Our pipetting robots prepare PCR plates unattended, but people still carry the plates to a thermocycler elsewhere. We need a 96-well thermocycler module that stands on the robot's deck and that the robot can load and run alone.

1. Volume is 1,000 a year. Production cost is at most €1,500 each, with at most €100,000 of tooling.
2. It stands in the deck's nests for 127.76 x 85.48 mm footprints. The nests lie 90.5 mm apart along their short side, with dividing walls 4 mm wide and 2.5 mm high. It may cover three nests and overhang behind.
3. Overall it is at most 350 mm long and 190 mm wide. It is at most 190 mm high shut, and 350 mm at any moment of opening. Mass is at most 10 kg, for one person to lift.
4. It takes full-skirted 96-well plates: 9 mm pitch, 0.2 ml tubes with 17 degree cones, rims 16 to 21 mm above the tips. Pipettes and gripper come from straight above, and the fingers need 12 mm in front and behind.
5. Plates stick with up to 25 N after a run; the gripper pulls 10 N.
6. The wells run from 4 to 99 °C. The empty block heats at 3 °C/s or more and cools at 1.5 °C/s or more.
7. A hot cover at up to 110 °C seals the rims with 80 to 150 N.
8. The supply is 24 V DC, 700 W. Power and USB plug in on the left.
9. If power fails, the lid stays where it is. An operator frees it from outside with a hand tool and at most 20 N, even mid-run, then opens it with at most 10 N.
10. Spills and dew stay away from the electrics. Surfaces are wiped with 70% ethanol and dilute bleach.
11. Warm air leaves at the rear, away from neighbouring plates.
12. If control fails, neither wells nor hot cover may pass 170 °C.

---

## What the brief turns into

- **Heat.** A block with 96 wells needs about 80 cm³ of aluminium, or 195 J/K. Heating at 3 °C/s takes 585 W. Cooling at 1.5 °C/s means pumping 290 W.
- **Sealing.** I aim at 110 N, near the middle of the range.
- **Access.** When the lid is open, nothing may stand over the plate or in the fingers' 12 mm.
- **Sticking.** The gripper can't pull 25 N, so the module must free the plate itself.

## Choices that set the layout

| Question | Chosen | Weighed against it | Why that loses |
|---|---|---|---|
| Uncovering the plate | lid hinged at the rear | lid sliding back | it must travel 131 mm, which makes the module 366 mm long |
| Pressing the seal | screw drive in the lid, hooks in front | hinge motor presses | 110 N x 0.11 m = 12 N m, from a 4 N m gearbox |
| Changing temperature | Peltier modules | heater and fan | a fan can't reach 4 °C |
| Fins | skived | extruded | 67 mm fins with 1.8 mm gaps are 37:1, too slender for a die |
| Side panels | milled from plate | die cast | two large dies would take much of the tooling money |

The plinth has two whole feet and 50 mm of a third. The nests' walls lie in grooves 5 mm wide and 3 mm deep. Sides, deck and lid are aluminium to hold the mass down.

The tray leaves 13 mm behind the plate and, across a notch 75 mm wide, in front of it. The open lid and its hinge stay 24 mm behind the recess.

## Moving the heat

Six 34 mm modules lie between block and sink, in three zones of 7 A: 3 x 7 x 24 = 504 W. Heater (90 W) and fans (14 W) bring this to 608 W, within the supply.

Eight screws clamp the stack, each through disc springs that give 490 N. That is 3,920 N on 6,936 mm², or 0.57 MPa. The springs are drawn down 0.6 mm, so 0.05 mm of creep costs only 41 N. Screws without springs would lose far more.

During cooling the sink must shed about 290 + 504 = 800 W. Its 55 fins have 0.52 m² of surface. Air enters at the sides, runs along the fins and leaves through two fans and a rear duct. At the fans' free delivery of 140 m³/h it warms by 17 K, and at half that by 34 K.

A 141 °C fuse on the block, an 85 °C cut-out on the sink and a 152 °C fuse in the lid heater act without the controller.

## A lid that stays put

The shut lid weighs on its hinge with an estimated 1.5 N m. A torsion spring of 2.3 mm wire, 6.25 coils of 25 mm, gives E d⁴/(64 D n) = 0.58 N m per radian. Wound 19 degrees with the lid upright, it gives 0.19 N m there and 1.1 N m shut. The remainder, about 0.4 N m with the lid shut and 0.5 N m a quarter open, is left to gearbox drag.

The lid turns on two pins in ball bearings. A keyed dog with a round tip drives one knuckle, so the gearbox need not line up exactly with the bearings. The price is 0.3 mm of play at 24 mm radius, or 0.7 degrees.

## Sealing and latching

A self-locking M6 screw moves a pressure plate through 11 mm. Four springs (1 mm wire, 2.5 coils, 16 mm free) pass its push to the platen: 59 N at first touch, rising 12 N/mm to 119 N after 5 mm. The drive goes to a depth set for the plate. An error of 1 mm therefore costs 12 N.

At 119 N the hooks carry 119 x 110.5 / 175.5 = 75 N and the hinge the rest. The latch bar overlaps each barb by 2.2 mm, and a solenoid draws it back 3 mm.

Without power, a hex key turns an M5 screw in from the left, and its tip swings a rocker with arms of 22 and 10 mm. While the seal presses, the bar is squeezed on two faces. With grease (friction 0.2) that is 2 x 75 x 0.2 x 10/22 = 14 N at the tip, plus 1 N for the latch spring. Dry (friction 0.45) it is about 32 N, too much for a key that is simply pushed in.

The screw makes this easy: even 40 N at its tip takes 40 N x (1.3 mm for the thread + 0.8 mm for the tip) = 0.084 N m dry, or 1.7 N at 50 mm along the hex key. It needs about 11 turns, and must be turned back flush before the hooks can catch again.

## Freeing a stuck plate

Past upright, the lid swings on by 18.5 degrees. Its knuckles then press the tails of two levers whose arms lie under the plate's skirt. The levers turn 3.5 degrees: 2.1 mm of lift 35 mm from the pivot, 7.2 mm at the tips. With 25 N of sticking, all at the tips, the tails need 2 x 49 N at 11 mm from the hinge axis, or 1.1 N m, so no further motor is needed.

## Keeping the wet side apart

A moulded tray lines the recess. Sponge gaskets seal it to block, sink and deck. Its two troughs slope 1.5 degrees to spouts, and hoses lead out through the floor. The guide studs fill the only holes in its side walls, since even a 3 mm hole left open would let spills into the case. In its rear wall, though, the levers' two windows, 5.2 mm wide, are open above a sill.

The left hook enters the lid sensor's slot right under an opening in the deck. The sensor is therefore potted: drips would reach the contacts of an open one.

## Materials and processes at 1,000 a year

| Pieces | Material | Process | What it asks of the shape |
|---|---|---|---|
| Sides, lid shell, motor cover, housing, knuckles, latch beam, platen | aluminium 6061-T6 | milled, anodised | round inside corners |
| Well block | aluminium 6061-T6 | milled, nickel plated | hollows a cutter can reach |
| Plinth | aluminium 6061-T6 | laser-cut, grooves milled | flat plate |
| Deck, lid panel, housing cap, cover end; rear panel (flat) | aluminium 5052-H32 | laser-cut, bent, powder coated | bend radius of one thickness |
| Floor, hinge base | mild steel S235 | laser-cut, zinc plated | flat |
| Heat sink | aluminium 6063-T6 | sawn, skived, ground | straight fins |
| Tray, platen carrier | PPS-GF40 | injection moulded | 2 mm walls, 1 degree draft |
| Grilles, duct; light bar | PC-ABS V0; PC | injection moulded | even walls |
| Hooks; levers | stainless 420; hard 301 | laser-cut, tumbled; hooks hardened | smooth working edges |
| Latch bar, rocker, dog, pressure plate | stainless 304 | laser-cut | flat, or one bend |
| Lead nut | phosphor bronze | turned | flange for screws |
| Rim | EPDM | compression moulded | parting at the lip |
| Gaskets; seal | silicone sponge; silicone | die-cut | webs of 2 mm or more |

Only six moulds are needed. Bought parts include the Peltier modules, disc springs, fans, both motors, solenoid, heater, bearings, pins, sensors, fuses, button, power socket and screws.

## Order of assembly

1. Floor and main board onto the plinth.
2. Sink with its gasket, foils, modules and block, clamped; then block gasket, tray and hoses. The stack goes in on four pillars.
3. Sides with grilles, lift levers, rear panel with fans.
4. Deck, carrying latch, button and hinge drive; then the release screw, from the left.
5. Hinge pins, shims and bearings from outside, all slip fits, so nothing is pressed through the balls.
6. Lid with its seal drive, then lid panel, rim, seal and duct.

## Check against the brief

| Need | Verdict |
|---|---|
| 1 Cost and tooling | not costed; laser-cut sheet, milled sides and only six moulds serve it, but parts and moulds must be priced before release |
| 2 Nests | met: 90.5 mm pitch, grooves 5 x 3 mm |
| 3 Size | met: 313.5 long with duct, 172 wide, 170.3 shut, 315 at the top of the swing |
| 3 Mass | met: 8.4 kg of 10 |
| 4 Plates, access | access met: 13 mm for fingers. 21 mm tubes to be tested: drawn back, the seal clears them by 1.2 mm, with their tips 0.3 mm above the well's floor. The front row loses that if the lid runs 0.5 degrees past shut, and its stop lies at 1 degree, so the latch beam must stop the right hook sooner than 0.5 degrees |
| 5 Sticking | to be tested: 2.1 mm at the skirt's rear edge, less any gap under the skirt |
| 6 Temperatures and rates | to be tested: 504 W alone gives 2.6 °C/s; the rest must be pumped from the sink. Cooling asks 290 / 6 = 48 W of each module, to be worked out from its curves with the sink hot |
| 7 Seal force | met: 110 N on 16 and 21 mm rims. Reaching 110 °C is to be tested |
| 8 Supply, ports | met: rated 630 W, both ports on the left |
| 9 Lid stays | to be tested: depends on gearbox drag, which must exceed 0.5 N m, yet stay under 1.2 N m for lifting with 10 N |
| 9 Unlatching | met: 1.7 N on a hex key even with the latch dry, where a pushed key would take about 32 N |
| 9 Lifting | to be tested: estimated 7 N |
| 10 Spills, wiping | missed: the deck's openings for hooks and lever tails and the tray's lever windows are not sealed, though two floor holes let drips out, and the drains end above the robot's deck. The lever tails' openings lie over the main board and the right hook's beside the solenoid, so a spill can reach live parts. Before release the openings need gutters under them, whose way out past fans, cables and power socket has to be worked out, and the drains need a drip tray. Wiping is to be tested: bleach can pit anodised aluminium and stainless 420, so their finish or a rinse has to be settled |
| 11 Air | met: the duct discharges at the rear |
| 12 Control fault | to be tested: fuses open at 141 and 152 °C, overshoot unknown. The block's one fuse lies 75 mm from the middle of the farthest zone; that zone running away alone has to be worked out first |

The model doesn't yet have the gutters and drip tray required before release under 10, nor the earlier stop for the right hook required under 4.

design.py (build123d, millimetres) builds the pieces and their assembly, and ends with product, the parts list, where each made piece names the folder of its shop programs. Its other words: bodies: what moves as one, the first standing still; joins: how the copies of a body hold; joints: a tree, each at 0 in the pose drawn; after: joints that move first; flexible: thin and springy; stops: copies that meet at the end of a range; loops: pins that close a linkage; couples: gears, screws, belts and cables; followers: pushed along until they touch; springs: their two ends; cables: drawn only; order: each copy with the way it comes from, and how far; show: about six seconds of the product at work; along: threaded on before the wire is fixed; bends: pressed aside as the other moves; in_place: wound, tied or threaded where it sits; carries: the load of its use; yearly: how many are made in a year; spec: the ratings, loads, sizes and flows of such a product; aside: pushed off its place meanwhile. Part 1 of 3:

FILE: design.py
"""Thermocycler module for a robot deck: 96 wells, Peltier block, motorised heated lid. Front at -x, hinge at +x."""
from collections import namedtuple
from math import acos, asin, atan2, degrees, hypot, radians, tan

from build123d import *


RIGHT, LEFT = -1, 1
SIDES = (RIGHT, LEFT)
SHEET, THIN, WALL, DRAFT, EDGE, INNER_R = 2.5, 2, 2, 1, 0.8, 3.5
PITCH = {3: 0.5, 4: 0.7, 5: 0.8, 6: 1}
CLEAR = {3: 3.4, 4: 4.5}

# Body
FRONT, REAR, BOTTOM, TOP, HALF_W = -117.5, 117.5, 5, 113, 86
FLOOR_TOP, UNDER_DECK, INSIDE_REAR = BOTTOM + 3, TOP - SHEET, REAR - 3
SKIN_Y, PAD_Y, EAR_Y, RAIL_Y = 82, 74, 76, 78
PANEL_Y = SKIN_Y - 0.2
FOOT, FOOT_H, NEST_PITCH, FOOT_LEAD = (85.48, 127.76), 3, 90.5, 0.5  # SBS footprints that drop into the robot deck's nests
PLINTH = (231, FOOT[1])
WEEP_HOLES = [(-71, s * 69) for s in SIDES]  # let out what drips through the hook openings
GRILLE_AT, GRILLE, GRILLE_SEAT_Y, GRILLE_EAR = (-56.5, 42.5), (98, 55.5), 78, 53
GRILLE_PITCH, GRILLE_HOLE, GRILLE_COUNT, GRILLE_FACE = 6, 4, (15, 8), 3
LIGHT_X, LIGHT, LIGHT_FLANGE, BUTTON_Y, BUTTON_TOP, BUTTON_TRAVEL = -97, (6, 96), 1.5, -65, 3.2, 0.6
BUTTON_FLOOR, BUTTON_COLLAR = -6, (9.7, 1)  # the cap's collar runs between this floor and a shoulder
DOME_D, DOME_T, DOME_RISE, DOME_STROKE = 8.4, 0.07, 0.25, 0.35  # the button's snap dome turns inside out onto its contact
TAPPET, DOME_PRELOAD = (2, 1.5), 0.1  # silicone under the cap: it presses the dome, and takes the travel after the click
BUTTON_FOOT = BUTTON_FLOOR + BUTTON_TRAVEL
DOME_Z = BUTTON_FOOT - TAPPET[1] + DOME_PRELOAD - DOME_T - DOME_RISE
LABEL_X, LABEL = -70, (8, 66, 0.3)
DUCT, DUCT_Z = (68, 150, 78.5), 54.5
FAN, FAN_DEPTH, FAN_Y, FAN_PITCH = 60, 25, 31, 50
SOCKET_AT, SOCKET_SEAT_Y, USB_X = (62, 55), 78, 84  # ports on the left

# Thermal stack
BLOCK_X, WELLS, WELL_PITCH, COLUMN_D, WEB_R = -6, (8, 12), 9, 7.2, 1.5  # webs 1.8 wide
MOUTH_D, CONE, WELL_DEPTH, TIP_D, TIP_POINT, LEAD_IN = 5.6, 17, 10, 3, 0.9, 0.5  # takes the cone of a 0.2 ml PCR tube
BLOCK_Z, BLOCK_H, FLANGE, FLANGE_T, HOLLOW = 92.5, 17.5, (79, 115), 3, (5, 1.5)  # hollows are drilled this wide, down to this floor
CLAMP_X, CLAMP_EAR = 41.5, 4
CLAMPS = [(k * CLAMP_X, y) for k in SIDES for y in (-48, -16, 16, 48)]  # 490 N each: 0.57 MPa on the modules
DISCS = (8, 3.2, 6.6)  # a stack of disc springs: outside, bore, and height when drawn down 0.6
PELTIER, PELTIER_T, PELTIER_PITCH, FOIL_T = 34, 3.6, 37.4, 0.2
SENSOR, SENSOR_ROWS, LUGS, MODULE_FRAME = (4, 1.5, 1.2), (-40.5, 4.5, 40.5), [(47, 16), (47, -16)], (75, 113, 0.5)
GROOVE_X, GROOVE_W, GROOVE_DEPTH = 15, 2, 1.5  # thermistors and their glue stay clear of the clamped face
BLOCK_FUSE, BLOCK_FUSE_AT = (3, 7, 1.5), (BLOCK_X + 37.7, -28)
SINK_X, SINK_Z, FIN_X = (-65, 53), (78, BLOCK_Z - PELTIER_T - 2 * FOIL_T), (BLOCK_X - 35, BLOCK_X + 35)
FIN_T, FIN_PITCH, FIN_H, FINS = 0.8, 2.6, 67, 55
SINK_Y = ((FINS - 1) * FIN_PITCH + FIN_T) / 2
RECESS_X, RECESS_Y, NOTCH = (-56.3, 51.8), 71.3, (-63.8, 41, 46.5)  # clears an SBS plate, 127.76 x 85.48
SPONGE, SQUEEZED = 2, 1.3  # the three gaskets only seal
BLOCK_GASKET = (76.8, 112.8, 3), (70.4, 106.4, 3.7)  # outside, inside
SINK_GASKET = (99.4, 123, 4.5), (91.6, 116.6, 2)
TRAY_Z = [BLOCK_Z + FLANGE_T + SQUEEZED + z for z in (0, WALL)]
LEDGE, LEDGE_Z, RECESS_R = 2, UNDER_DECK - SQUEEZED, 6  # carries the gasket under the deck
RIB, RIB_FOOT, GUSSET, ROOT_R = (96, 121), SINK_Z[1] + SQUEEZED, (3, 4), WALL / 2
TROUGH_X, TROUGH_Z, TROUGH_FALL, SILL_Z, LEVER_SLOT = (-47.5, 47), 91.3, 1.5, 95.8, 4.4
WINDOW_W, SHUT_OFF = 5.2, 3  # the levers' windows: width at the sill, and the lean of their edges
DRAIN_X, OUTLET_X, OUTLET_Y = 44.5, 35.5, 69  # the spouts pass behind the corners of the sink gasket, the hoses before the main board
SPOUT, HOSE, HOSE_TOP = (6.5, 4, 12), (8, 6), 86  # spout and hose: outside, bore
TRAY_SCREWS = [(BLOCK_X + s * 53.5, y) for s in SIDES for y in (-32, 0, 32)]
PILLARS = [(x, s * y) for x, y in ((-60, 50), (35, 27)) for s in SIDES]
LEAD_HOLES = [(35.6, y) for y in (-PELTIER_PITCH, 0, PELTIER_PITCH)]
STUDS, STUD_Z, STUD_Y = [(BLOCK_X + k * 34, s) for k in SIDES for s in SIDES], 103.5, 69

# Hinge and plate lift
HINGE_X, HINGE_Z, KNUCKLE_R, KNUCKLE_Y, KNUCKLE_W, EAR_R = 104.5, 130, 12, 66, 19, 11
HOUSING_X, HOUSING_Y, HOUSING_TOP, MOTOR_Y, MOTOR_L = (76, 125.5), 56, 154, 48, 74
SHAFT_D, SHAFT_L, KEY, SET_SCREW_Y, PASSAGE_Y, PASSAGE_D = 8, 15, (3, 5.4), 4.5, -5.5, 6  # keyway: its width, and its floor from the axis
DOG_HUB, DOG_ARM, DOG_TIP, DOG_T, DOG_POCKET = 8, 24, 4, 6, 7
BEARING = (SHAFT_D, 16, 5)  # a 688 ball bearing (bore, outside, width), a slip fit on a g6 pin, bonded in a G7 seat
BEARING_SEAT, HINGE_PIN, SHIM, SLEEVE = BEARING[1] + 0.02, (SHAFT_D - 0.01, 16), (10.4, 8.1, 1.4), (5.9, 5.3, 37.5)
WIRE, COIL_R, COILS, COIL_PITCH, WIRE_R, SPRING_LEG, SPRING_PRELOAD = 2.3, 12.5, 6.25, 2.5, 3, 14, 19  # the lid's counterbalance; preload in degrees
SPRING_HOOKS, ARBOR, ARBOR_HOLE = (12, 6), (20, 20.5), 30  # hooks in housing and knuckle; the arbor's diameter and length
SPRING_STOP_AT = (HINGE_X + 4.5, 33.8)  # a screw stands before the last coil, and keeps both hooks in their holes
HALL, MAGNET, UPRIGHT_AT = (4, 12), (4, 3), (8, 17)  # the sensor of the upright lid, from the hinge
BASE_X, BASE_Z = (57, 113), UNDER_DECK - 6
PIVOT, LEVER_Y, LEVER_T, LEVER_TOP, LEVER_TIP_X, TAIL_X = (72, 94), 63.6, 3, 99, -46, 109
LEVER_SPRING_X, LEVER_SPRING = 62, (6, 0.5, UNDER_DECK - LEVER_TOP)  # outside, wire, fitted length
TAIL_GAP, LEVER_SPACER, LEVER_DEPTH, LEVER_HUMP = 0.4, (8, 5.2, 8.5), 6.8, 4

# Latch
HOOK_X, HOOK_Y, HOOK_T, HOOK_W, BARB, HOOK_RAMP, HOOK_TIP, HOOK_CATCH = -71, (-53.5, 49.5), 3, 5, 2.5, 60, 102.5, 107.5
HOOK_SLOT, HOOK_STOP = (3.6, 11.4), HOOK_TIP - 3.1  # the right hook lands on the stop, one degree past shut
SLOT_Y, BEAM_Z, BAR_X, BAR_Z, BAR_TAB_Y, LATCH_TRAVEL = 51.5, 94.5, (-85, -76), 107.8, -66, 3
BEAM_FRONT_Y, BEAM_LAND_Y, SHUT_SENSOR_Y, LIGHT_SCREW_Y = 53.5, 41, 61, 49
SOLENOID_AT, SOLENOID_FEET, LATCH_SPRING = (-80.5, -54, 87.5), (34, 42), (8, 0.5, 12)
ROCKER_AT, ROCKER_T, ROCKER_ARM, KEY_Z = (-89, 62, 98.5), 5, 10, 76.5
ROCKER_TILT = degrees(asin(LATCH_TRAVEL / 2 / ROCKER_ARM))

# Lid, measured shut
LID_FRONT, LID_Z, LID_TOP, CEILING, CHEEK_Y = -79, 118.5, 155.5, 152.5, 82.5
LID_INSIDE, PANEL_END, CUTOUT_X, OPENING = LID_Z + SHEET, 94, 71, (63, 60)
KNUCKLE_TOP = CEILING - 0.3  # the lid seats on its pads alone
COVER_X, COVER_Y, COVER_TOP = (-39, 65), 32.5, 170.3
PLATEN, PLATEN_Z, PLATEN_T, PLATEN_SCREW_Y, SEAL = (89, 131), 115.5, 3, 61.5, (81, 115, 2)
HEATER, PAD_T, CARRIER_H, POST_H, CUP = (76, 108, 0.5), 3, 5.5, 6, (16, 12.6, 2)  # the springs' cups: outside, bore, depth
CARRIER_Z, PEEL_DEPTH, MARK_DEPTH, INSERT_DEPTH = PLATEN_Z + PLATEN_T, 2, 0.5, 6
PRESS_Z, PRESS_T, SHOULDER, CUP_Z = 133, 3, 8, CARRIER_Z + CARRIER_H - CUP[2]
ADVANCE, STROKE = 2, 9  # down onto a low plate; up until the seal clears a 21 mm tube by 1.2
FLOAT, GUIDE_Z = SHOULDER - PRESS_T, (PRESS_Z - ADVANCE, PRESS_Z + PRESS_T + STROKE)
NUT, NUT_SCREWS = (24, 3, 9.9, 3.5), [(0, s * 8.5) for s in SIDES]  # flange and its height, body and its length
PLATEN_SPRING = (12, 1, PRESS_Z - CUP_Z)
POSTS, GUIDE_Y = [(k * 26, s * 34) for k in SIDES for s in SIDES], 72
SEAT_Z, SEAL_MOTOR_Z, SEAL_MOTOR_PITCH, LEAD, LEAD_L, BOSS_Z = GUIDE_Z[1], 148, 31, PITCH[6], 18, 142.5
HOME_AT, HOME_Z, CONNECTOR_AT, CONNECTOR = (29.5, -14), SEAT_Z + 1.5, (30, 59), (20, 25, 8)  # the seal drive's home sensor; the lid's connector
RIM_X, RIM_ROOT, RIM_LIP, RIM_BASE, LID_WINDOW = -6.5, (102, 142, 9), (114, 154, 15), 1, (94, 135, 5)
RIM_H = LID_Z - TOP + 0.3

# Boards
BOARD_X, BOARD_Y, BOARD_Z, BOARD_T, LIGHT_BOARD = (41, 112), 72, 11, 1.6, (16, 108)
BOARD_SCREWS = [(45.5, -67), (45.5, -11), (45.5, 24), (45.5, 67), (107.5, -67), (107.5, 67)]
ZONE_Y, FUSE_AT, LIGHT_PLUG_Y = (-50, -24, 2), (64, 45), -41
PLUGS = {"supply": (47.5, 39.5), "heater": (56, 65), "hinge": (81, 29), "lid": (81, 46), "stack": (93, -67), "front": (52, 55),
         "fan 1": (55, -67), "fan 2": (64, -67), **{f"zone {n}": (52, y) for n, y in enumerate(ZONE_Y, 1)}}

# Holes: where the drill enters, its way, diameter, depth, and thread, countersink or reamer
Bore = namedtuple("Bore", "at way d depth tap sink ream", defaults=(False, 0, False))
UP, DOWN, AFT, FORE = (0, 0, 1), (0, 0, -1), (1, 0, 0), (-1, 0, 0)


def tapped(at, way, size, depth):
    return Bore(at, way, size, depth, tap=True)


def sunk(at, way, size, depth):
    """Clearance hole with the seat of an ISO 10642 head."""
    return Bore(at, way, CLEAR[size], depth, sink=2.24 * size)


DECK_SIDE_SCREWS = [(x, s * 77) for x in (-65.5, 74) for s in SIDES] + [(84, 77)]
DECK_BEAM_SCREWS = [(HOOK_X, s * 38) for s in SIDES]
DECK_BASE_SCREWS = [(68, -30.5), (68, 30.5), (84, -68)]
FLOOR_SCREWS = [(x, s * RAIL_Y) for x in (-111, 5, 100) for s in SIDES]
PLINTH_SCREWS = [(-100, 0), (100, 0)]
REAR_SCREWS = [(s * RAIL_Y, z) for z in (16, 96) for s in SIDES]
DUCT_SCREW_Y = 78.3
FAN_SCREWS = [(s * FAN_Y + j * FAN_PITCH / 2, DUCT_Z + k * FAN_PITCH / 2) for s in SIDES for j in SIDES for k in SIDES]
HOUSING_SCREWS = [(x, s * 52) for x in (82, 121.3) for s in SIDES]
MOTOR_SCREWS = [(j * 7.8, k * 7.8) for j in SIDES for k in SIDES]
CAP_SCREWS = [(s * 51.5, 143) for s in SIDES]
LID_SCREWS = [(x, s * 70) for x in (-64, 53) for s in SIDES] + [(53, 0)]
KNUCKLE_SCREW, LID_REAR_SCREW_X, HOOK_SCREW_Z = (72, 68), 85, (130, 145)
COVER_SCREWS, END_SCREWS = [(35, s * 22) for s in SIDES], [(-32, s * 18) for s in SIDES]
SEAL_MOTOR_SCREWS = [(j * SEAL_MOTOR_PITCH / 2, k * SEAL_MOTOR_PITCH / 2) for j in SIDES for k in SIDES]
HARNESS_D, LEAD_D = 18, 6  # holes of the grommets
HARNESS_AT, HARNESS_NOTCH_Z, SEAL_LEAD_X, HEATER_LEAD_X = (90.5, 31), HINGE_Z + 4, 24, 38.5

PLINTH_HOLES = [sunk((*p, 0), UP, 4, 7) for p in PILLARS] + [sunk((*p, 0), UP, 3, 7) for p in PLINTH_SCREWS]
FLOOR_HOLES = ([sunk((*p, BOTTOM), UP, 3, 5) for p in FLOOR_SCREWS] + [tapped((*p, BOTTOM), UP, 3, 5) for p in PLINTH_SCREWS]
               + [Bore((*p, BOTTOM), UP, 4.2, 5) for p in BOARD_SCREWS])
DECK_HOLES = [sunk((*p, TOP), DOWN, 3, 4) for p in DECK_SIDE_SCREWS + DECK_BEAM_SCREWS + DECK_BASE_SCREWS]
REAR_HOLES = ([sunk((REAR, *p), FORE, 3, 4) for p in REAR_SCREWS] + [Bore((REAR, *p), FORE, CLEAR[3], 4) for p in FAN_SCREWS]
              + [tapped((REAR, s * DUCT_SCREW_Y, DUCT_Z), FORE, 3, 4.5) for s in SIDES])
BLOCK_HOLES = [sunk((*p, FLANGE_T), DOWN, 3, FLANGE_T + 1) for p in CLAMPS]
SINK_HOLES = ([tapped((*p, SINK_Z[0]), UP, 4, 7.2) for p in PILLARS] + [tapped((*p, SINK_Z[1]), DOWN, 3, 12.5) for p in LUGS]
              + [Bore((*p, SINK_Z[1]), DOWN, CLEAR[3], 12.5) for p in TRAY_SCREWS + [(BLOCK_X + x, y) for x, y in CLAMPS]]
              + [Bore((*p, SINK_Z[1]), DOWN, LEAD_D, 12.5) for p in LEAD_HOLES] + [Bore((DRAIN_X, s * LEVER_Y, SINK_Z[1]), DOWN, HOSE[0] + 1, 13.5) for s in SIDES])
TRAY_HOLES = [Bore((x, s * RECESS_Y, STUD_Z), (0, -s, 0), 4, 3, ream=True) for x, s in STUDS]
BASE_HOLES = ([tapped((*p, BASE_Z), UP, 3, 8) for p in DECK_BASE_SCREWS] + [tapped((*SPRING_STOP_AT, BASE_Z), UP, 4, 8)]
              + [Bore((LEVER_SPRING_X, s * LEVER_Y, BASE_Z), UP, 6.5, 8) for s in SIDES] + [Bore((*p, BASE_Z), UP, CLEAR[4], 8) for p in HOUSING_SCREWS[:2]])
HOUSING_HOLES = ([Bore((HINGE_X, -HOUSING_Y, HINGE_Z), (0, 1, 0), 12, 10)]
                 + [Bore((HINGE_X + u, HOUSING_Y, HINGE_Z + v), (0, -1, 0), d, 10)
                    for (u, v), d in (((0, 0), ARBOR_HOLE), ((-SPRING_LEG - WIRE_R, -COIL_R), WIRE + 0.2), (UPRIGHT_AT, HALL[0] + 0.1))]
                 + [sunk((HINGE_X + u, -HOUSING_Y, HINGE_Z + v), (0, 1, 0), 3, 10) for u, v in MOTOR_SCREWS]
                 + [tapped((*p, TOP), UP, 4, 9) for p in HOUSING_SCREWS] + [tapped((HOUSING_X[1], *p), FORE, 3, 6) for p in CAP_SCREWS])
CAP_HOLES = [Bore((HOUSING_X[1] + THIN, *p), FORE, CLEAR[3], 3) for p in CAP_SCREWS]
DOG_HOLES = [Bore((0, 0, 0), UP, SHAFT_D, DOG_T + 2, ream=True)]
LEVER_HOLES = [Bore((0, -LEVER_T / 2, 0), (0, 1, 0), 5.2, 5)]
ROCKER_HOLES = [Bore((-ROCKER_T / 2, 0, 0), AFT, 5.2, 7)]
BEAM_TOP_HOLES = [tapped((*p, UNDER_DECK), DOWN, 3, 7) for p in DECK_BEAM_SCREWS]
BEAM_UNDER_HOLES = [tapped((*p, BEAM_Z), UP, 3, 5.5) for p in [(SOLENOID_AT[0], SOLENOID_AT[1] + v) for v in SOLENOID_FEET]
                    + [(LIGHT_X, s * LIGHT_SCREW_Y) for s in SIDES] + [(HOOK_X, SHUT_SENSOR_Y)]]
BEAM_PIVOT_HOLES = [tapped((ROCKER_AT[0] + 3, *ROCKER_AT[1:]), AFT, 4, 7.5)]
SHELL_HOLES = ([tapped((*p, LID_INSIDE), UP, 3, 7) for p in LID_SCREWS]
               + [tapped((x, s * y, BOSS_Z), UP, d, depth) for x, y, d, depth in ((*KNUCKLE_SCREW, 4, 9.6), (LID_REAR_SCREW_X, KNUCKLE_Y, 3, 7.5)) for s in SIDES]
               + [tapped((BLOCK_X, s * GUIDE_Y, GUIDE_Z[1]), UP, 4, 7.5) for s in SIDES])
SHELL_TOP_HOLES = ([Bore((BLOCK_X + u, v, SEAL_MOTOR_Z), DOWN, CLEAR[3], 5) for u, v in SEAL_MOTOR_SCREWS]
                   + [Bore((*p, LID_TOP), DOWN, CLEAR[3], 4) for p in COVER_SCREWS] + [tapped((*p, LID_TOP), DOWN, 3, 7.5) for p in END_SCREWS]
                   + [Bore((SEAL_LEAD_X, 0, LID_TOP), DOWN, LEAD_D, 5), Bore((BLOCK_X + HOME_AT[0], HOME_AT[1], LID_TOP), DOWN, HALL[0] + 0.1, 5)])
SHELL_HOOK_HOLES = [tapped((HOOK_X + HOOK_T / 2, y, z), AFT, 3, 6.5) for y in HOOK_Y for z in HOOK_SCREW_Z]
LID_PANEL_HOLES = [sunk((*p, LID_Z), UP, 3, 4) for p in LID_SCREWS + [(LID_REAR_SCREW_X, s * KNUCKLE_Y) for s in SIDES]]
COVER_HOLES = [tapped((*p, LID_TOP), UP, 3, 7) for p in COVER_SCREWS]
END_HOLES = [Bore((*p, LID_TOP), UP, CLEAR[3], 3) for p in END_SCREWS]
PLATEN_HOLES = [sunk((0, s * PLATEN_SCREW_Y, 0), UP, 3, 5) for s in SIDES] + [Bore((k * 9, s * PLATEN_SCREW_Y, 0), UP, 2, 1) for k in SIDES for s in SIDES]
PRESS_HOLES = ([Bore((0, 0, 0), UP, 10.2, 5), Bore((*HOME_AT, 0), UP, MAGNET[0] + 0.1, 5)] + [tapped((*p, 0), UP, 3, 5) for p in NUT_SCREWS]
               + [Bore((0, s * GUIDE_Y, 0), UP, 5.3, 5) for s in SIDES] + [Bore((*p, 0), UP, 5.5, 5) for p in POSTS])
PAD_HOLES = [(0, 0, 8)] + [(*p, CUP[0] + 1) for p in POSTS]
NUT_HOLES = [Bore((*p, -NUT[1]), UP, CLEAR[3], NUT[1] + 1) for p in NUT_SCREWS]


def side_holes(s):
    """In the edges and the inner face of a side panel."""
    holes = [tapped((x, y, UNDER_DECK), DOWN, 3, 7) for x, y in DECK_SIDE_SCREWS if s * y > 0]
    holes += [tapped((x, y, FLOOR_TOP), UP, 3, 6.5) for x, y in FLOOR_SCREWS if s * y > 0]
    holes += [tapped((INSIDE_REAR, y, z), FORE, 3, 7) for y, z in REAR_SCREWS if s * y > 0] + [Bore((INSIDE_REAR, s * DUCT_SCREW_Y, DUCT_Z), FORE, CLEAR[3], 3)]
    holes += [tapped((GRILLE_AT[0] + k * GRILLE_EAR, s * GRILLE_SEAT_Y, GRILLE_AT[1]), (0, s, 0), 3, 4.8) for k in SIDES]
    holes += [tapped((PIVOT[0], s * PAD_Y, PIVOT[1]), (0, s, 0), 4, 7.5)]
    return holes + [tapped((ROCKER_AT[0], PAD_Y, KEY_Z), (0, 1, 0), 5, 14)] * (s == LEFT)  # for the release screw


def knuckle_bore(s):
    return [Bore((HINGE_X, s * KNUCKLE_W / 2, HINGE_Z), (0, -s, 0), SHAFT_D, KNUCKLE_W + 1 + ARBOR[1] * (s == LEFT), ream=True)]


def knuckle_holes(s):
    """For the screws; in the left one also for the harness, the spring's hook and the magnet."""
    holes = [sunk((KNUCKLE_SCREW[0], s * (KNUCKLE_SCREW[1] - KNUCKLE_Y), LID_INSIDE), UP, 4, 23), Bore((LID_REAR_SCREW_X, 0, LID_INSIDE), UP, CLEAR[3], 23),
             tapped((HINGE_X, s * SET_SCREW_Y, KNUCKLE_TOP), DOWN, 5, 21.2)]
    inner = [Bore((HINGE_X - v, -KNUCKLE_W / 2, HINGE_Z + u), (0, 1, 0), d, depth)
             for (u, v), d, depth in (((COIL_R, WIRE_R), WIRE + 0.2, SPRING_HOOKS[1] + 1), (UPRIGHT_AT, MAGNET[0] + 0.1, MAGNET[1]))]
    return holes + [Bore((OPENING[0], PASSAGE_Y, HINGE_Z), AFT, PASSAGE_D, HINGE_X - OPENING[0]), *inner] * (s == LEFT)


# Features that many pieces share
CUT, BASE = Mode.SUBTRACT, (Align.CENTER, Align.CENTER, Align.MIN)


def both(half, middle=0):
    return middle - half, middle + half


def rect(u, v, r=0, mode=Mode.ADD):
    """A rectangle between limits, in the current sketch."""
    with Locations((sum(u) / 2, sum(v) / 2)):
        size = abs(u[1] - u[0]), abs(v[1] - v[0])
        RectangleRounded(*size, r, mode=mode) if r else Rectangle(*size, mode=mode)


def round_off(r, *corners):
    fillet([vertices().sort_by_distance((*c, 0))[0] for c in corners], r)


def level(z):
    """The flat faces at a height, in the current part."""
    return faces().filter_by(Axis.Z).filter_by_position(Axis.Z, z - 0.01, z + 0.01)


def slab(x, y, z, r=0, mode=Mode.ADD, draft=0):
    """A box between limits, with rounded upright corners; it narrows from z[0] to z[1] by the draft."""
    with BuildSketch(Plane.XY.offset(z[0])) as plan:
        rect(x, y, r)
    extrude(plan.sketch, z[1] - z[0], taper=draft, mode=mode)


def rod(d, length, at=(0, 0, 0), way=UP, mode=Mode.ADD, draft=0):
    with Locations(Plane(at, z_dir=way)):
        Cone(d / 2, d / 2 - length * tan(radians(draft)), length, align=BASE, mode=mode) if draft else Cylinder(d / 2, length, align=BASE, mode=mode)


def drill(holes):
    for h in holes:
        rod(h.d, h.depth, h.at, h.way, CUT)
        if h.tap:
            rod(h.d - PITCH[h.d], h.depth + 1.6 * PITCH[h.d], h.at, h.way, CUT)
        if h.sink:
            rod(h.sink, (h.sink - h.d) / 2, h.at, h.way, CUT, draft=45)


def bent(plane, corner, legs, t, width):
    """Sheet bent once, inside radius t: its section on the plane, from the outer corner to both legs' ends."""
    inner = [c + t * (1 if e > c else -1) for c, e in zip(corner, legs)]
    with BuildSketch(plane) as section:
        rect((corner[0], legs[0]), (corner[1], inner[1]))
        rect((corner[0], inner[0]), (corner[1], legs[1]))
        round_off(2 * t, corner)
        round_off(t, inner)
    extrude(section.sketch, width / 2, both=True)


def across(y):
    """The x-z plane at y."""
    return Plane.XZ.offset(-y)


def recess_corners():
    half = [(RECESS_X[1], RECESS_Y), (RECESS_X[0], RECESS_Y), (RECESS_X[0], NOTCH[2]), NOTCH[:2]]
    return half + [(x, -y) for x, y in reversed(half)]


def recess(grow, z):
    """Plan of the recess round the block, with the finger notch at its front."""
    with BuildSketch() as plan:
        Polygon(*recess_corners(), align=None)
        fillet(vertices(), RECESS_R)
        if grow:
            offset(amount=grow)
    return Pos(0, 0, z) * plan.sketch


# Body
def make_plinth():
    """Two whole feet and part of a third; the walls between the nests lie in the grooves."""
    front, rear = both(PLINTH[0] / 2)
    with BuildPart() as p:
        slab((front, rear), both(PLINTH[1] / 2), (FOOT_H, BOTTOM), 3)
        for x in (front + k * NEST_PITCH for k in range(3)):
            slab((x, min(x + FOOT[0], rear)), both(FOOT[1] / 2), (0, FOOT_H), 3)
        chamfer(edges().group_by(Axis.Z)[0], FOOT_LEAD)
        drill(PLINTH_HOLES)
    return p.part


def make_floor():
    with BuildPart() as p:
        slab((FRONT, REAR), both(PANEL_Y), (BOTTOM, FLOOR_TOP))
        for x, y in PILLARS + WEEP_HOLES:
            rod(CLEAR[4], 3, (x, y, BOTTOM), mode=CUT)
        for s in SIDES:
            rod(HOSE[0] + 0.4, 3, (OUTLET_X, s * OUTLET_Y, BOTTOM), mode=CUT)
        drill(FLOOR_HOLES)
    return p.part


def make_side(s):
    """Outer skin, an inner pad that the sheets are screwed to, and the hinge ear."""
    out, (gx, gz), neck = (0, s, 0), GRILLE_AT, (97, 110)
    window = both(GRILLE[0] / 2, gx), both(GRILLE[1] / 2, gz), 4
    with BuildPart() as p:
        with BuildSketch(across(s * SKIN_Y)):
            rect((FRONT, REAR), (BOTTOM, TOP))
            round_off(2 * SHEET, (FRONT, TOP))
            round_off(10, (REAR, TOP))
            rect(*window, CUT)
        extrude(amount=HALF_W - SKIN_Y, dir=out)
        chamfer(faces().sort_by(Axis((0, 0, 0), out))[-1].edges(), EDGE)
        with BuildSketch(across(s * PAD_Y)):
            rect((FRONT + SHEET, INSIDE_REAR), (FLOOR_TOP, UNDER_DECK))
            round_off(3, (FRONT, TOP))
            round_off(7.5, (REAR, TOP))
            rect(neck, (100, HINGE_Z))
            with Locations((HINGE_X, HINGE_Z)):
                Circle(EAR_R)
            round_off(INNER_R, *[(x, z) for x in neck for z in (UNDER_DECK, HINGE_Z - 8)])
            rect(*window, CUT)
        extrude(amount=SKIN_Y - PAD_Y, dir=out)
        slab((80, REAR), (s * PAD_Y, s * EAR_Y), (UNDER_DECK, LID_TOP), mode=CUT)
        with BuildSketch(across(s * PAD_Y)):  # seats of the grille's ears
            rect((FRONT - 5, gx + GRILLE_EAR + 5.5), both(6, gz), INNER_R)
        extrude(amount=GRILLE_SEAT_Y - PAD_Y, dir=out, mode=CUT)
        rod(13.5, 8, (HINGE_X, s * PAD_Y, HINGE_Z), out, CUT)
        rod(BEARING_SEAT, BEARING[2], (HINGE_X, s * SKIN_Y, HINGE_Z), (0, -s, 0), CUT)
        if s == LEFT:
            rod(19.2, 12, (SOCKET_AT[0], PAD_Y, SOCKET_AT[1]), out, CUT)
            rod(26, 8, (SOCKET_AT[0], SOCKET_SEAT_Y, SOCKET_AT[1]), out, CUT)
            with BuildSketch(across(PAD_Y)):  # takes a USB-B plug
                rect(both(8.5, USB_X), both(7.5, BOARD_Z + 7.5), INNER_R)
            extrude(amount=HALF_W - PAD_Y, dir=out, mode=CUT)
        drill(side_holes(s))
    return p.part


def grille_hollow():
    with BuildPart() as p:
        slab(*[both(size / 2 - 0.2 - WALL) for size in GRILLE], (-WALL, 5 - GRILLE_FACE), 1.8, draft=DRAFT)
        fillet(faces().sort_by(Axis.Z)[-1].edges(), 0.6)
    return p.part


def make_grille():
    with BuildPart() as p:
        slab(*[both(size / 2 - 0.2) for size in GRILLE], (-WALL, 5), 3.8, draft=DRAFT)
        slab(both(GRILLE_EAR + 4), both(5), (-WALL, 0), 3)
        add(grille_hollow(), mode=CUT)
        with BuildSketch(Plane.XY.offset(5)):
            with GridLocations(GRILLE_PITCH, GRILLE_PITCH, *GRILLE_COUNT):
                Rectangle(GRILLE_HOLE, GRILLE_HOLE)
        extrude(amount=-GRILLE_FACE, mode=CUT)
        for k in SIDES:
            rod(CLEAR[3], WALL, (k * GRILLE_EAR, 0, 0), DOWN, CUT)
    return p.part


def make_deck():
    with BuildPart() as p:
        bent(Plane.XZ, (FRONT, TOP), (REAR, FLOOR_TOP + 0.3), SHEET, 2 * PANEL_Y)
        slab((REAR, HOUSING_X[1]), both(HOUSING_Y), (UNDER_DECK, TOP))
        with BuildSketch(Plane.XY.offset(TOP)):
            add(recess(0.3, 0))
            for s in SIDES:
                rect(both(4.3, HOOK_X), both(5.5, s * SLOT_Y))
                rect(both(4, TAIL_X + 0.5), both(2.3, s * LEVER_Y), 1)
                rect((93, REAR), (s * (EAR_Y - 0.3), s * SKIN_Y))
            with Locations((LIGHT_X, 0)):
                SlotOverall(LIGHT[1] + 0.4, LIGHT[0] + 0.4, rotation=90)
            with Locations((LIGHT_X, BUTTON_Y)):
                Circle(6.1)
            with Locations(HARNESS_AT):
                Circle(HARNESS_D / 2)
            with Locations(*HOUSING_SCREWS, SPRING_STOP_AT):
                Circle(CLEAR[4] / 2)
        extrude(amount=-SHEET, mode=CUT)
        drill(DECK_HOLES)
    return p.part


def make_label():
    with BuildPart() as p:
        slab(both(LABEL[0] / 2), both(LABEL[1] / 2), (0, LABEL[2]), 1)
    return p.part


def make_rear_panel():
    with BuildPart() as p:
        with BuildSketch(Plane.YZ.offset(INSIDE_REAR)):
            rect(both(PANEL_Y), (FLOOR_TOP + 0.2, 103))
            rect(both(EAR_Y - 0.3), (100, UNDER_DECK))
            with Locations([(s * FAN_Y, DUCT_Z) for s in SIDES]):
                Circle(FAN / 2 - 1.5, mode=CUT)
            with Locations([(s * FAN_Y, DUCT_Z) for s in SIDES]):  # finger guards
                with GridLocations(0, 8, 1, 6):
                    Rectangle(FAN - 2, 3)
        extrude(amount=REAR - INSIDE_REAR)
        drill(REAR_HOLES)
    return p.part


def duct_hollow():
    with BuildPart() as p:
        slab(both(DUCT[0] / 2 - WALL), both(DUCT[1] / 2 - WALL), (0, DUCT[2] - WALL), 5, draft=DRAFT)
        fillet(faces().sort_by(Axis.Z)[-1].edges(), 1)
    return p.part


def make_duct():
    """Stands on its mouth."""
    h, w, length = DUCT[0] / 2, DUCT[1] / 2, DUCT[2]
    with BuildPart() as p:
        slab(both(h), both(w), (0, length), 7, draft=DRAFT)
        fillet(faces().sort_by(Axis.Z)[-1].edges(), 2)
        slab(both(6), both(DUCT_SCREW_Y + 3.5), (0, WALL), 3)
        add(duct_hollow(), mode=CUT)
        with BuildSketch(Plane.XY.offset(length)):
            with GridLocations(0, 10.5, 1, 13):
                RectangleRounded(2 * h - 12, 8, 2)
        extrude(amount=-WALL, mode=CUT)
        for s in SIDES:
            rod(CLEAR[3], WALL, (0, s * DUCT_SCREW_Y, 0), mode=CUT)
    return p.part


def make_light_bar():
    with BuildPart() as p:
        with BuildSketch():
            SlotOverall(LIGHT[1], LIGHT[0], rotation=90)
        extrude(amount=SHEET)
        slab(both(LIGHT[0] / 2 + 3), both(LIGHT[1] / 2 + 2), (-LIGHT_FLANGE, 0), 3)
    return p.part


# Thermal stack
def make_heat_sink():
    with BuildPart() as p:
        slab(SINK_X, both(SINK_Y), SINK_Z)
        with BuildSketch(Plane.XY.offset(SINK_Z[0])):
            with Locations((sum(FIN_X) / 2, 0)), GridLocations(0, FIN_PITCH, 1, FINS):
                Rectangle(FIN_X[1] - FIN_X[0], FIN_T)
        extrude(amount=-FIN_H)
        drill(SINK_HOLES)
    return p.part


def make_block():
    """96 columns, tied by webs, on a flange with ears for the clamp screws; grooves underneath take the thermistors."""
    nx, ny = WELLS
    reach = (COLUMN_D / 2 + WEB_R) ** 2 - (WELL_PITCH / 2) ** 2
    waist, slope = reach**0.5, tan(radians(CONE / 2))
    with BuildPart() as p:
        with BuildSketch():
            RectangleRounded(*FLANGE[:2], 3)
            with Locations([(0, y) for x, y in CLAMPS if x > 0]):
                SlotCenterToCenter(2 * CLAMP_X, 2 * CLAMP_EAR)
            round_off(1.6, *[(x * FLANGE[0] / 2 / CLAMP_X, y + s * CLAMP_EAR) for x, y in CLAMPS for s in SIDES])
        extrude(amount=FLANGE_T)
        with Locations((0, 0, HOLLOW[1])), GridLocations(WELL_PITCH, WELL_PITCH, nx - 1, ny - 1):
            Cylinder(HOLLOW[0] / 2, FLANGE_T, align=BASE, mode=CUT)
        drill(BLOCK_HOLES)
        with BuildSketch() as web:
            Rectangle(WELL_PITCH * WEB_R / (COLUMN_D / 2 + WEB_R), waist * COLUMN_D / (COLUMN_D / 2 + WEB_R))
            with GridLocations(0, 2 * waist, 1, 2):
                Circle(WEB_R, mode=CUT)
        with BuildSketch(Plane.XY.offset(FLANGE_T)) as columns:
            with GridLocations(WELL_PITCH, WELL_PITCH, nx, ny):
                Circle(COLUMN_D / 2)
            with GridLocations(WELL_PITCH, WELL_PITCH, nx - 1, ny):
                add(web.sketch)
            with GridLocations(WELL_PITCH, WELL_PITCH, nx, ny - 1):
                add(web.sketch, rotation=90)
        extrude(columns.sketch, BLOCK_H - FLANGE_T)
        with BuildSketch(Plane.XZ) as well:
            Polygon((0, 0), (0, -WELL_DEPTH - TIP_POINT), (TIP_D / 2, -WELL_DEPTH), (TIP_D / 2, (TIP_D - MOUTH_D) / 2 / slope),
                    (MOUTH_D / 2 - LEAD_IN * slope, -LEAD_IN), (MOUTH_D / 2 + LEAD_IN * (1 - slope), 0), align=None)
        cone = revolve(well.sketch, Axis.Z, mode=Mode.PRIVATE)
        with Locations((0, 0, BLOCK_H)), GridLocations(WELL_PITCH, WELL_PITCH, nx, ny):
            add(cone, mode=CUT)
        for k in SIDES:
            for y in SENSOR_ROWS:
                slab((k * GROOVE_X, k * FLANGE[0]), both(GROOVE_W / 2, y), (0, GROOVE_DEPTH), 0.95, CUT)
    return p.part


def trough(s, wall, top, floor):
    """The channel under a lift lever, grown by its wall; its floor falls toward the spout."""
    with BuildPart() as p:
        slab((TROUGH_X[0] - wall, TROUGH_X[1] + wall), both(LEVER_SLOT / 2 + wall, s * LEVER_Y), (top, floor), draft=DRAFT)
        with Locations(Pos(DRAIN_X, s * LEVER_Y, floor) * Rot(0, TROUGH_FALL, 0)):
            Box(100, 20, 10, align=(Align.MAX, Align.CENTER, Align.MAX), mode=CUT)
        if not wall:  # as round as the lever's foot allows
            fillet(edges().filter_by(lambda e: e.center().Z < top - 1 and abs((e % 0).X) > 0.9), 0.5)
    return p.part


def lever_window(s):
    """The halves of the mould shut on each other across it."""
    with BuildPart() as p:
        slab((TROUGH_X[1] + WALL, RECESS_X[1] + 3), both(WINDOW_W / 2, s * LEVER_Y), (SILL_Z, LEDGE_Z - WALL), draft=SHUT_OFF)
    return p.part


def tray_hollow():
    with BuildPart() as p:
        extrude(recess(-WALL, TOP), TRAY_Z[1] - TOP, taper=DRAFT)
        fillet(faces().sort_by(Axis.Z)[0].edges(), 0.8)
        for s in SIDES:
            add(trough(s, 0, LEVER_TOP + 1, TROUGH_Z))
            slab((TROUGH_X[1] - 1, TROUGH_X[1] + WALL + 0.5), both(LEVER_SLOT / 2, s * LEVER_Y), (LEVER_TOP + 1, SILL_Z), draft=DRAFT)
            rod(SPOUT[1], SPOUT[2] + TROUGH_Z - RIB_FOOT + 1, (DRAIN_X, s * LEVER_Y, TROUGH_Z + 1), DOWN, draft=DRAFT / 2)
    return p.part


def make_tray(holes=TRAY_HOLES):
    """Lines the recess. Spills and dew run into two closed troughs and out through their spouts; the levers come in over a sill."""
    under = LEDGE_Z - WALL
    with BuildPart() as p:
        extrude(recess(0, LEDGE_Z), TOP - LEDGE_Z, taper=DRAFT)
        extrude(recess(LEDGE, under), WALL)
        extrude(recess(0, under), TRAY_Z[0] - under, taper=DRAFT)
        slab(both(RIB[0] / 2, BLOCK_X), both(RIB[1] / 2), (TRAY_Z[0], RIB_FOOT), 4, draft=DRAFT)
        add([trough(s, WALL, TRAY_Z[0], RIB_FOOT) for s in SIDES])
        for z, r in ((under, ROOT_R / 2), (TRAY_Z[0], ROOT_R)):  # roots of the ledge, and of rib and troughs
            fillet(level(z)[0].inner_wires()[0].edges(), r)
        slab(both(RIB[0] / 2 - WALL, BLOCK_X), both(RIB[1] / 2 - WALL), (RIB_FOOT, TRAY_Z[0]), 2, CUT, DRAFT)
        fillet(level(TRAY_Z[0]).sort_by(SortBy.AREA)[-1].edges(), ROOT_R)
        for s in SIDES:
            rod(SPOUT[0], SPOUT[2] + 0.5, (DRAIN_X, s * LEVER_Y, RIB_FOOT + 0.5), DOWN, draft=DRAFT / 2)
            add(lever_window(s), mode=CUT)
        add(tray_hollow(), mode=CUT)
        slab(both(FLANGE[0] / 2 - 3.9, BLOCK_X), both(FLANGE[1] / 2 - 3.9), TRAY_Z, 4, CUT)
        for x, y in TRAY_SCREWS:
            flange = BLOCK_X + (FLANGE[0] / 2 + 0.5) * (1 if x > BLOCK_X else -1)
            slab((flange, x), both(GUSSET[0] / 2, y), (TRAY_Z[0], TRAY_Z[0] - GUSSET[1]), draft=DRAFT)
            rod(7.4, TRAY_Z[0] - SINK_Z[1], (x, y, TRAY_Z[0]), DOWN, draft=DRAFT)
            rod(4, 7.5, (x, y, SINK_Z[1]), mode=CUT)
        drill(holes)
    return p.part


def make_gasket(outside, inside):
    with BuildPart() as p:
        for (x, y, r), mode in ((outside, Mode.ADD), (inside, CUT)):
            slab(both(x / 2), both(y / 2), (0, SPONGE), r, mode)
    return p.part


def make_block_gasket():
    return make_gasket(*BLOCK_GASKET)


def make_sink_gasket():
    return make_gasket(*SINK_GASKET)


def make_deck_gasket():
    with BuildPart() as p:
        extrude(recess(LEDGE, 0), SPONGE)
        extrude(recess(0, 0), SPONGE, mode=CUT)
    return p.part


def make_module_frame():
    """A film that locates the lower ceramics of the Peltier modules; their leads pass above it."""
    with BuildPart() as p:
        with BuildSketch():
            RectangleRounded(*MODULE_FRAME[:2], 1)
            with GridLocations(PELTIER_PITCH, PELTIER_PITCH, 2, 3):
                Rectangle(PELTIER + 0.2, PELTIER + 0.2, mode=CUT)
        extrude(amount=MODULE_FRAME[2])
    return p.part


STUD = (8.5, 3.2, 1.5, 4.04, 3.5)  # head, its height and lead-in; knurled stem and its length


def make_guide_stud():
    """Leads the plate's skirt toward the wells."""
    with BuildPart() as p:
        rod(STUD[0], STUD[1])
        chamfer(faces().sort_by(Axis.Z)[-1].edges(), STUD[2])
        rod(STUD[3], STUD[4], way=DOWN)
        chamfer(faces().sort_by(Axis.Z)[0].edges(), 0.3)
    return p.part


# Hinge and plate lift
def make_hinge_base():
    with BuildPart() as p:
        slab(BASE_X, both(PAD_Y - 0.5), (BASE_Z, UNDER_DECK), 3)
        for s in SIDES:
            slab((TAIL_X - 5, BASE_X[1] + 5), (s * (LEVER_Y - 3), s * SKIN_Y), (BASE_Z, UNDER_DECK), 3, CUT)
        rod(HARNESS_D + 3, UNDER_DECK - BASE_Z, (*HARNESS_AT, BASE_Z), mode=CUT)
        drill(BASE_HOLES)
    return p.part


def make_housing():
    front, rear = HOUSING_X
    with BuildPart() as p:
        with BuildSketch(Plane.XY.offset(TOP)):
            rect(HOUSING_X, both(HOUSING_Y))
            round_off(3, (front, -HOUSING_Y), (front, HOUSING_Y))
            rect((front + 4, rear + 10), both(MOTOR_Y), 7, CUT)
        extrude(amount=HOUSING_TOP - TOP)
        slab((front + 1.5, rear + 5), both(HOUSING_Y - 1.5), (HOUSING_TOP - THIN, HOUSING_TOP), 1.6, CUT)
        slab((rear - 3.5, rear + 5), both(HOUSING_Y - 1.5), (HOUSING_TOP - 2 * THIN, HOUSING_TOP), 1.6, CUT)
        drill(HOUSING_HOLES)
    return p.part


def make_housing_cap():
    front, half = HOUSING_X[0] + 1.7, HOUSING_Y - 1.7
    with BuildPart() as p:
        bent(Plane.XZ, (HOUSING_X[1] + THIN, HOUSING_TOP), (front, UNDER_DECK), THIN, 2 * half)
        fillet(edges().filter_by(Axis.Z).group_by(Axis.X)[0], 1.6)
        drill(CAP_HOLES)
    return p.part


def make_knuckle(s):
    """The right one takes the drive dog; the left one carries the spring's arbor, and the harness through it. The flat back works the plate lift."""
    step, back, inner = 94, HINGE_X + KNUCKLE_R, -s * KNUCKLE_W / 2
    with BuildPart() as p:
        with BuildSketch(Plane.XZ):
            Polygon((OPENING[0], LID_INSIDE), (HINGE_X, LID_INSIDE), (HINGE_X, HINGE_Z), (back, HINGE_Z), (back, KNUCKLE_TOP), (step, KNUCKLE_TOP),
                    (step, BOSS_Z), (OPENING[0], BOSS_Z), align=None)
            with Locations((HINGE_X, HINGE_Z)):
                Circle(KNUCKLE_R)
            round_off(INNER_R, (step, BOSS_Z), (HINGE_X - 7, LID_INSIDE))
        extrude(amount=KNUCKLE_W / 2, both=True)
        if s == LEFT:
            rod(*ARBOR, (HINGE_X, inner, HINGE_Z), (0, -1, 0))
        else:
            with BuildSketch(across(inner)), Locations((HINGE_X, HINGE_Z)):
                Circle(DOG_HUB + 0.8)
                rect((-DOG_ARM - DOG_TIP - 0.8, 0), both(DOG_TIP + 0.15), DOG_TIP)
            extrude(amount=DOG_POCKET, dir=(0, -1, 0), mode=CUT)
        drill(knuckle_bore(s) + knuckle_holes(s))
    return p.part


def make_drive_dog():
    """Keyed to the gearbox. Only its round tip touches the knuckle, so the shaft may lie 0.7 off the hinge's axis."""
    with BuildPart() as p:
        with BuildSketch():
            Circle(DOG_HUB)
            rect((0, DOG_ARM), both(DOG_TIP - 0.8))
            with Locations((DOG_ARM, 0)):
                Circle(DOG_TIP)
            round_off(1, *[(DOG_HUB, s * DOG_TIP) for s in SIDES])
            rect((0, KEY[1]), both(KEY[0] / 2), mode=CUT)
        extrude(amount=DOG_T)
        drill(DOG_HOLES)
    return p.part


def make_lid_spring():
    """Torsion spring about the y axis, from the knuckle's face; the lid winds it up as it shuts."""
    high, low, hook = -WIRE_R, -WIRE_R - COILS * COIL_PITCH, -SPRING_LEG - WIRE_R
    legs = ([(COIL_R, SPRING_HOOKS[1], WIRE_R), (COIL_R, high, WIRE_R), (COIL_R, high, -1)],
            [(hook, low + WIRE_R + SPRING_HOOKS[0], -COIL_R), (hook, low, -COIL_R), (0, low, -COIL_R)])
    with BuildPart() as p:
        for r, mode in ((COIL_R + WIRE / 2 + 0.05, Mode.ADD), (COIL_R - WIRE / 2 - 0.05, CUT)):
            rod(2 * r, high - low + WIRE + 0.1, (0, low - WIRE / 2 - 0.05, 0), (0, 1, 0), mode)
        for leg in legs:
            with BuildLine() as path:
                FilletPolyline(*leg, radius=WIRE_R)
            with BuildSketch(Plane(leg[0], z_dir=(0, 1, 0))):
                Circle(WIRE / 2)
            sweep(path=path.line)
    return p.part


def make_lift_lever():
    """About its pivot: the long arm lies under the plate's skirt, its hump over the tray's sill, the tail under the knuckle."""
    tip, tail, spring, sill = (x - PIVOT[0] for x in (LEVER_TIP_X, TAIL_X, LEVER_SPRING_X, TROUGH_X[1]))
    top, head = LEVER_TOP - PIVOT[1], HINGE_Z - KNUCKLE_R - TAIL_GAP - PIVOT[1]
    low, high = top - LEVER_DEPTH, top + LEVER_HUMP
    foot = [(tip + u, TROUGH_Z - PIVOT[1] + (DRAIN_X - LEVER_TIP_X - u) * tan(radians(TROUGH_FALL))) for u in (0, 3)]
    with BuildPart() as p:
        with BuildSketch(Plane.XZ):
            Polygon((tip, top), *foot, (tip + 5, 0.6), (sill - 5, low), (sill - 0.5, low + LEVER_HUMP), (sill + 3, low + LEVER_HUMP), (-10, -8.3),
                    (tail + 2.5, -8.3), (tail + 2.5, head - 2.5), (tail - 2.5, head - 2.5), (tail - 4.5, -1.3), (11, -1.3), (5, top),
                    (spring - 3.5, top), (spring - 7.5, high), (sill - 3.5, high), (sill - 8, top), align=None)
            round_off(2, (tip, top), (tail + 2.5, -8.3), (tail - 4.5, -1.3))
            with Locations((tail, head - 2.5)):
                Circle(2.5)
            rect(both(1.7, spring), (0, top + 3.5))  # tang inside the spring
        extrude(amount=LEVER_T / 2, both=True)
        drill(LEVER_HOLES)
    return p.part


# Latch
def make_latch_beam():
    """Guides the latch bar under the deck, and carries solenoid, rocker, sensor and status light."""
    front, face, rear, groove = -106, ROCKER_AT[0] + 3, -66.5, BAR_Z - 0.1
    with BuildPart() as p:
        with BuildSketch(Plane.XY.offset(BEAM_Z)):
            rect((face, rear), (-60, 72))
            rect((front, face), both(BEAM_FRONT_Y))
            round_off(INNER_R, (face, -BEAM_FRONT_Y), (face, BEAM_FRONT_Y))
        extrude(amount=groove - BEAM_Z)
        slab((front, BAR_X[0] - 0.3), both(BEAM_FRONT_Y), (groove, UNDER_DECK))
        slab((BAR_X[1] + 0.3, rear), both(BEAM_LAND_Y), (groove, UNDER_DECK))
        slab(both(LIGHT[0] / 2 + 3.2, LIGHT_X), both(LIGHT[1] / 2 + 2.2), (UNDER_DECK - LIGHT_FLANGE, UNDER_DECK), 3.2, CUT)
        slab(both(LIGHT[0] / 2 + 4, LIGHT_X), both(7), (UNDER_DECK - LIGHT_FLANGE, UNDER_DECK), 3.2, CUT)  # room for the light bar's gate, either way round
        slab(both(4.5, LIGHT_X), both(44), (BEAM_Z, UNDER_DECK), INNER_R, CUT)
        slab((BAR_X[1], rear + 5), (-70, -45), (HOOK_STOP, UNDER_DECK), INNER_R, CUT)
        slab((-80, rear + 5), (44.5, 57), (BEAM_Z, UNDER_DECK), INNER_R, CUT)
        drill(BEAM_TOP_HOLES + BEAM_UNDER_HOLES + BEAM_PIVOT_HOLES)
    return p.part

def make_latch_bar():
    z, nose = (BAR_Z, BAR_Z + SHEET), ROCKER_AT[1] - LATCH_TRAVEL / 2
    with BuildPart() as p:
        bent(Plane.YZ.offset(SOLENOID_AT[0]), (BAR_TAB_Y - SHEET, z[1]), (68, SOLENOID_AT[2] - 5), SHEET, BAR_X[1] - BAR_X[0])
        for y, end in zip(HOOK_Y, (-BEAM_LAND_Y - LATCH_TRAVEL, 59)):  # fingers over the barbs; the deck backs their ends
            slab((BAR_X[1], HOOK_X + 4), (y + HOOK_W / 2 + 0.3, end), z)
        slab((ROCKER_AT[0] - 3, BAR_X[0]), (BEAM_FRONT_Y, 68), z)
        slab((ROCKER_AT[0] - 3, ROCKER_AT[0] + 3), both(2.25, nose), z, mode=CUT)
        rod(4.8, SHEET, (SOLENOID_AT[0], BAR_TAB_Y, SOLENOID_AT[2]), (0, -1, 0), CUT)  # the plunger floats in it
    return p.part


def make_rocker():
    """The release screw, turned in from the left, swings it, and its nose draws the latch bar back."""
    with BuildPart() as p:
        with BuildSketch(Plane.YZ):
            Circle(5.5)
            rect(both(1.5), (0, ROCKER_ARM))
            rect(both(2.5), (KEY_Z - ROCKER_AT[2] - 4, 0), 1.5)
            with Locations((0, ROCKER_ARM)):
                Circle(2)
            rect(both(2), (ROCKER_ARM + 1.2, ROCKER_ARM + 2), mode=CUT)
        extrude(amount=ROCKER_T / 2, both=True)
        drill(ROCKER_HOLES)
    return p.part


def make_hook():
    half, land = HOOK_W / 2, HOOK_CATCH - 0.3
    toe = half + BARB - (land - HOOK_TIP) / tan(radians(HOOK_RAMP))
    with BuildPart() as p:
        with BuildSketch(Plane.YZ):
            Polygon((-half, HOOK_TIP), (toe, HOOK_TIP), (half + BARB, land), (half + BARB, HOOK_CATCH), (half, HOOK_CATCH),
                    (half, LID_INSIDE + 2), (-half, LID_INSIDE + 2), align=None)
            rect(both(5), (LID_INSIDE + 1, CEILING - 1), 1.5)
            with Locations([(0, z) for z in HOOK_SCREW_Z]):
                Circle(CLEAR[3] / 2, mode=CUT)
        extrude(amount=HOOK_T / 2, both=True)
    return p.part


# Lid
def make_lid_shell():
    with BuildPart() as p:
        with BuildSketch(Plane.XZ):
            rect((LID_FRONT, REAR), (LID_Z, LID_TOP))
            round_off(2 * SHEET, (LID_FRONT, LID_Z))
            round_off(KNUCKLE_R, (REAR, LID_Z))
        extrude(amount=HALF_W, both=True)
        slab((CUTOUT_X, REAR + 10), both(HOUSING_Y + 1.5), (LID_Z, LID_TOP), 6.5, CUT)
        chamfer(faces().sort_by(Axis.Z)[-1].edges(), EDGE)
        slab((LID_FRONT, REAR), both(CHEEK_Y), (LID_Z, CEILING), mode=CUT)
        with BuildSketch(Plane.XY.offset(CEILING)):  # cross rib and hook bosses
            rect((48, 58), both(HALF_W - 1))
            for s in SIDES:
                rect((HOOK_X + HOOK_T / 2, -58), (s * 43, s * (HALF_W - 1)))
                rect((LID_FRONT + 3, 91), (s * CHEEK_Y, s * (HALF_W - 1)))
            round_off(6.2, *[(x, s * CHEEK_Y) for x in (HOOK_X + HOOK_T / 2, -58, 48, 58) for s in SIDES])
        extrude(amount=LID_INSIDE - CEILING)
        slab((45, 61), (49, 63), (LID_INSIDE, HARNESS_NOTCH_Z), mode=CUT)  # the harness passes here
        with BuildSketch(Plane.XY.offset(CEILING)):  # knuckle pads
            rect((50, 58), both(HALF_W - 1))
            for s in SIDES:
                rect((58, 90), (s * 59, s * (HALF_W - 1)))
                rect((90, 105), (s * CHEEK_Y, s * (HALF_W - 1)))
            round_off(6.2, *[c for s in SIDES for c in ((58, s * 59), (90, s * CHEEK_Y))])
        extrude(amount=BOSS_Z - CEILING)
        slab((-37, BLOCK_X + 25), both(25), (SEAT_Z, CEILING), 3)
        with BuildSketch(Plane.XY.offset(CEILING)):  # pads of the guide screws
            for s in SIDES:
                rect(both(6, BLOCK_X), (s * (GUIDE_Y - 6), s * (HALF_W - 1)), 2)
                rect(both(20, BLOCK_X), (s * CHEEK_Y, s * (HALF_W - 1)))
            round_off(6.2, *[(x, s * CHEEK_Y) for x in both(6, BLOCK_X) for s in SIDES])
        extrude(amount=GUIDE_Z[1] - CEILING)
        slab(both(21.5, BLOCK_X), both(21.5), (SEAL_MOTOR_Z, LID_TOP), INNER_R, CUT)
        rod(22.2, 3, (BLOCK_X, 0, SEAT_Z), mode=CUT)
        drill(SHELL_HOLES + SHELL_TOP_HOLES + SHELL_HOOK_HOLES)
    return p.part
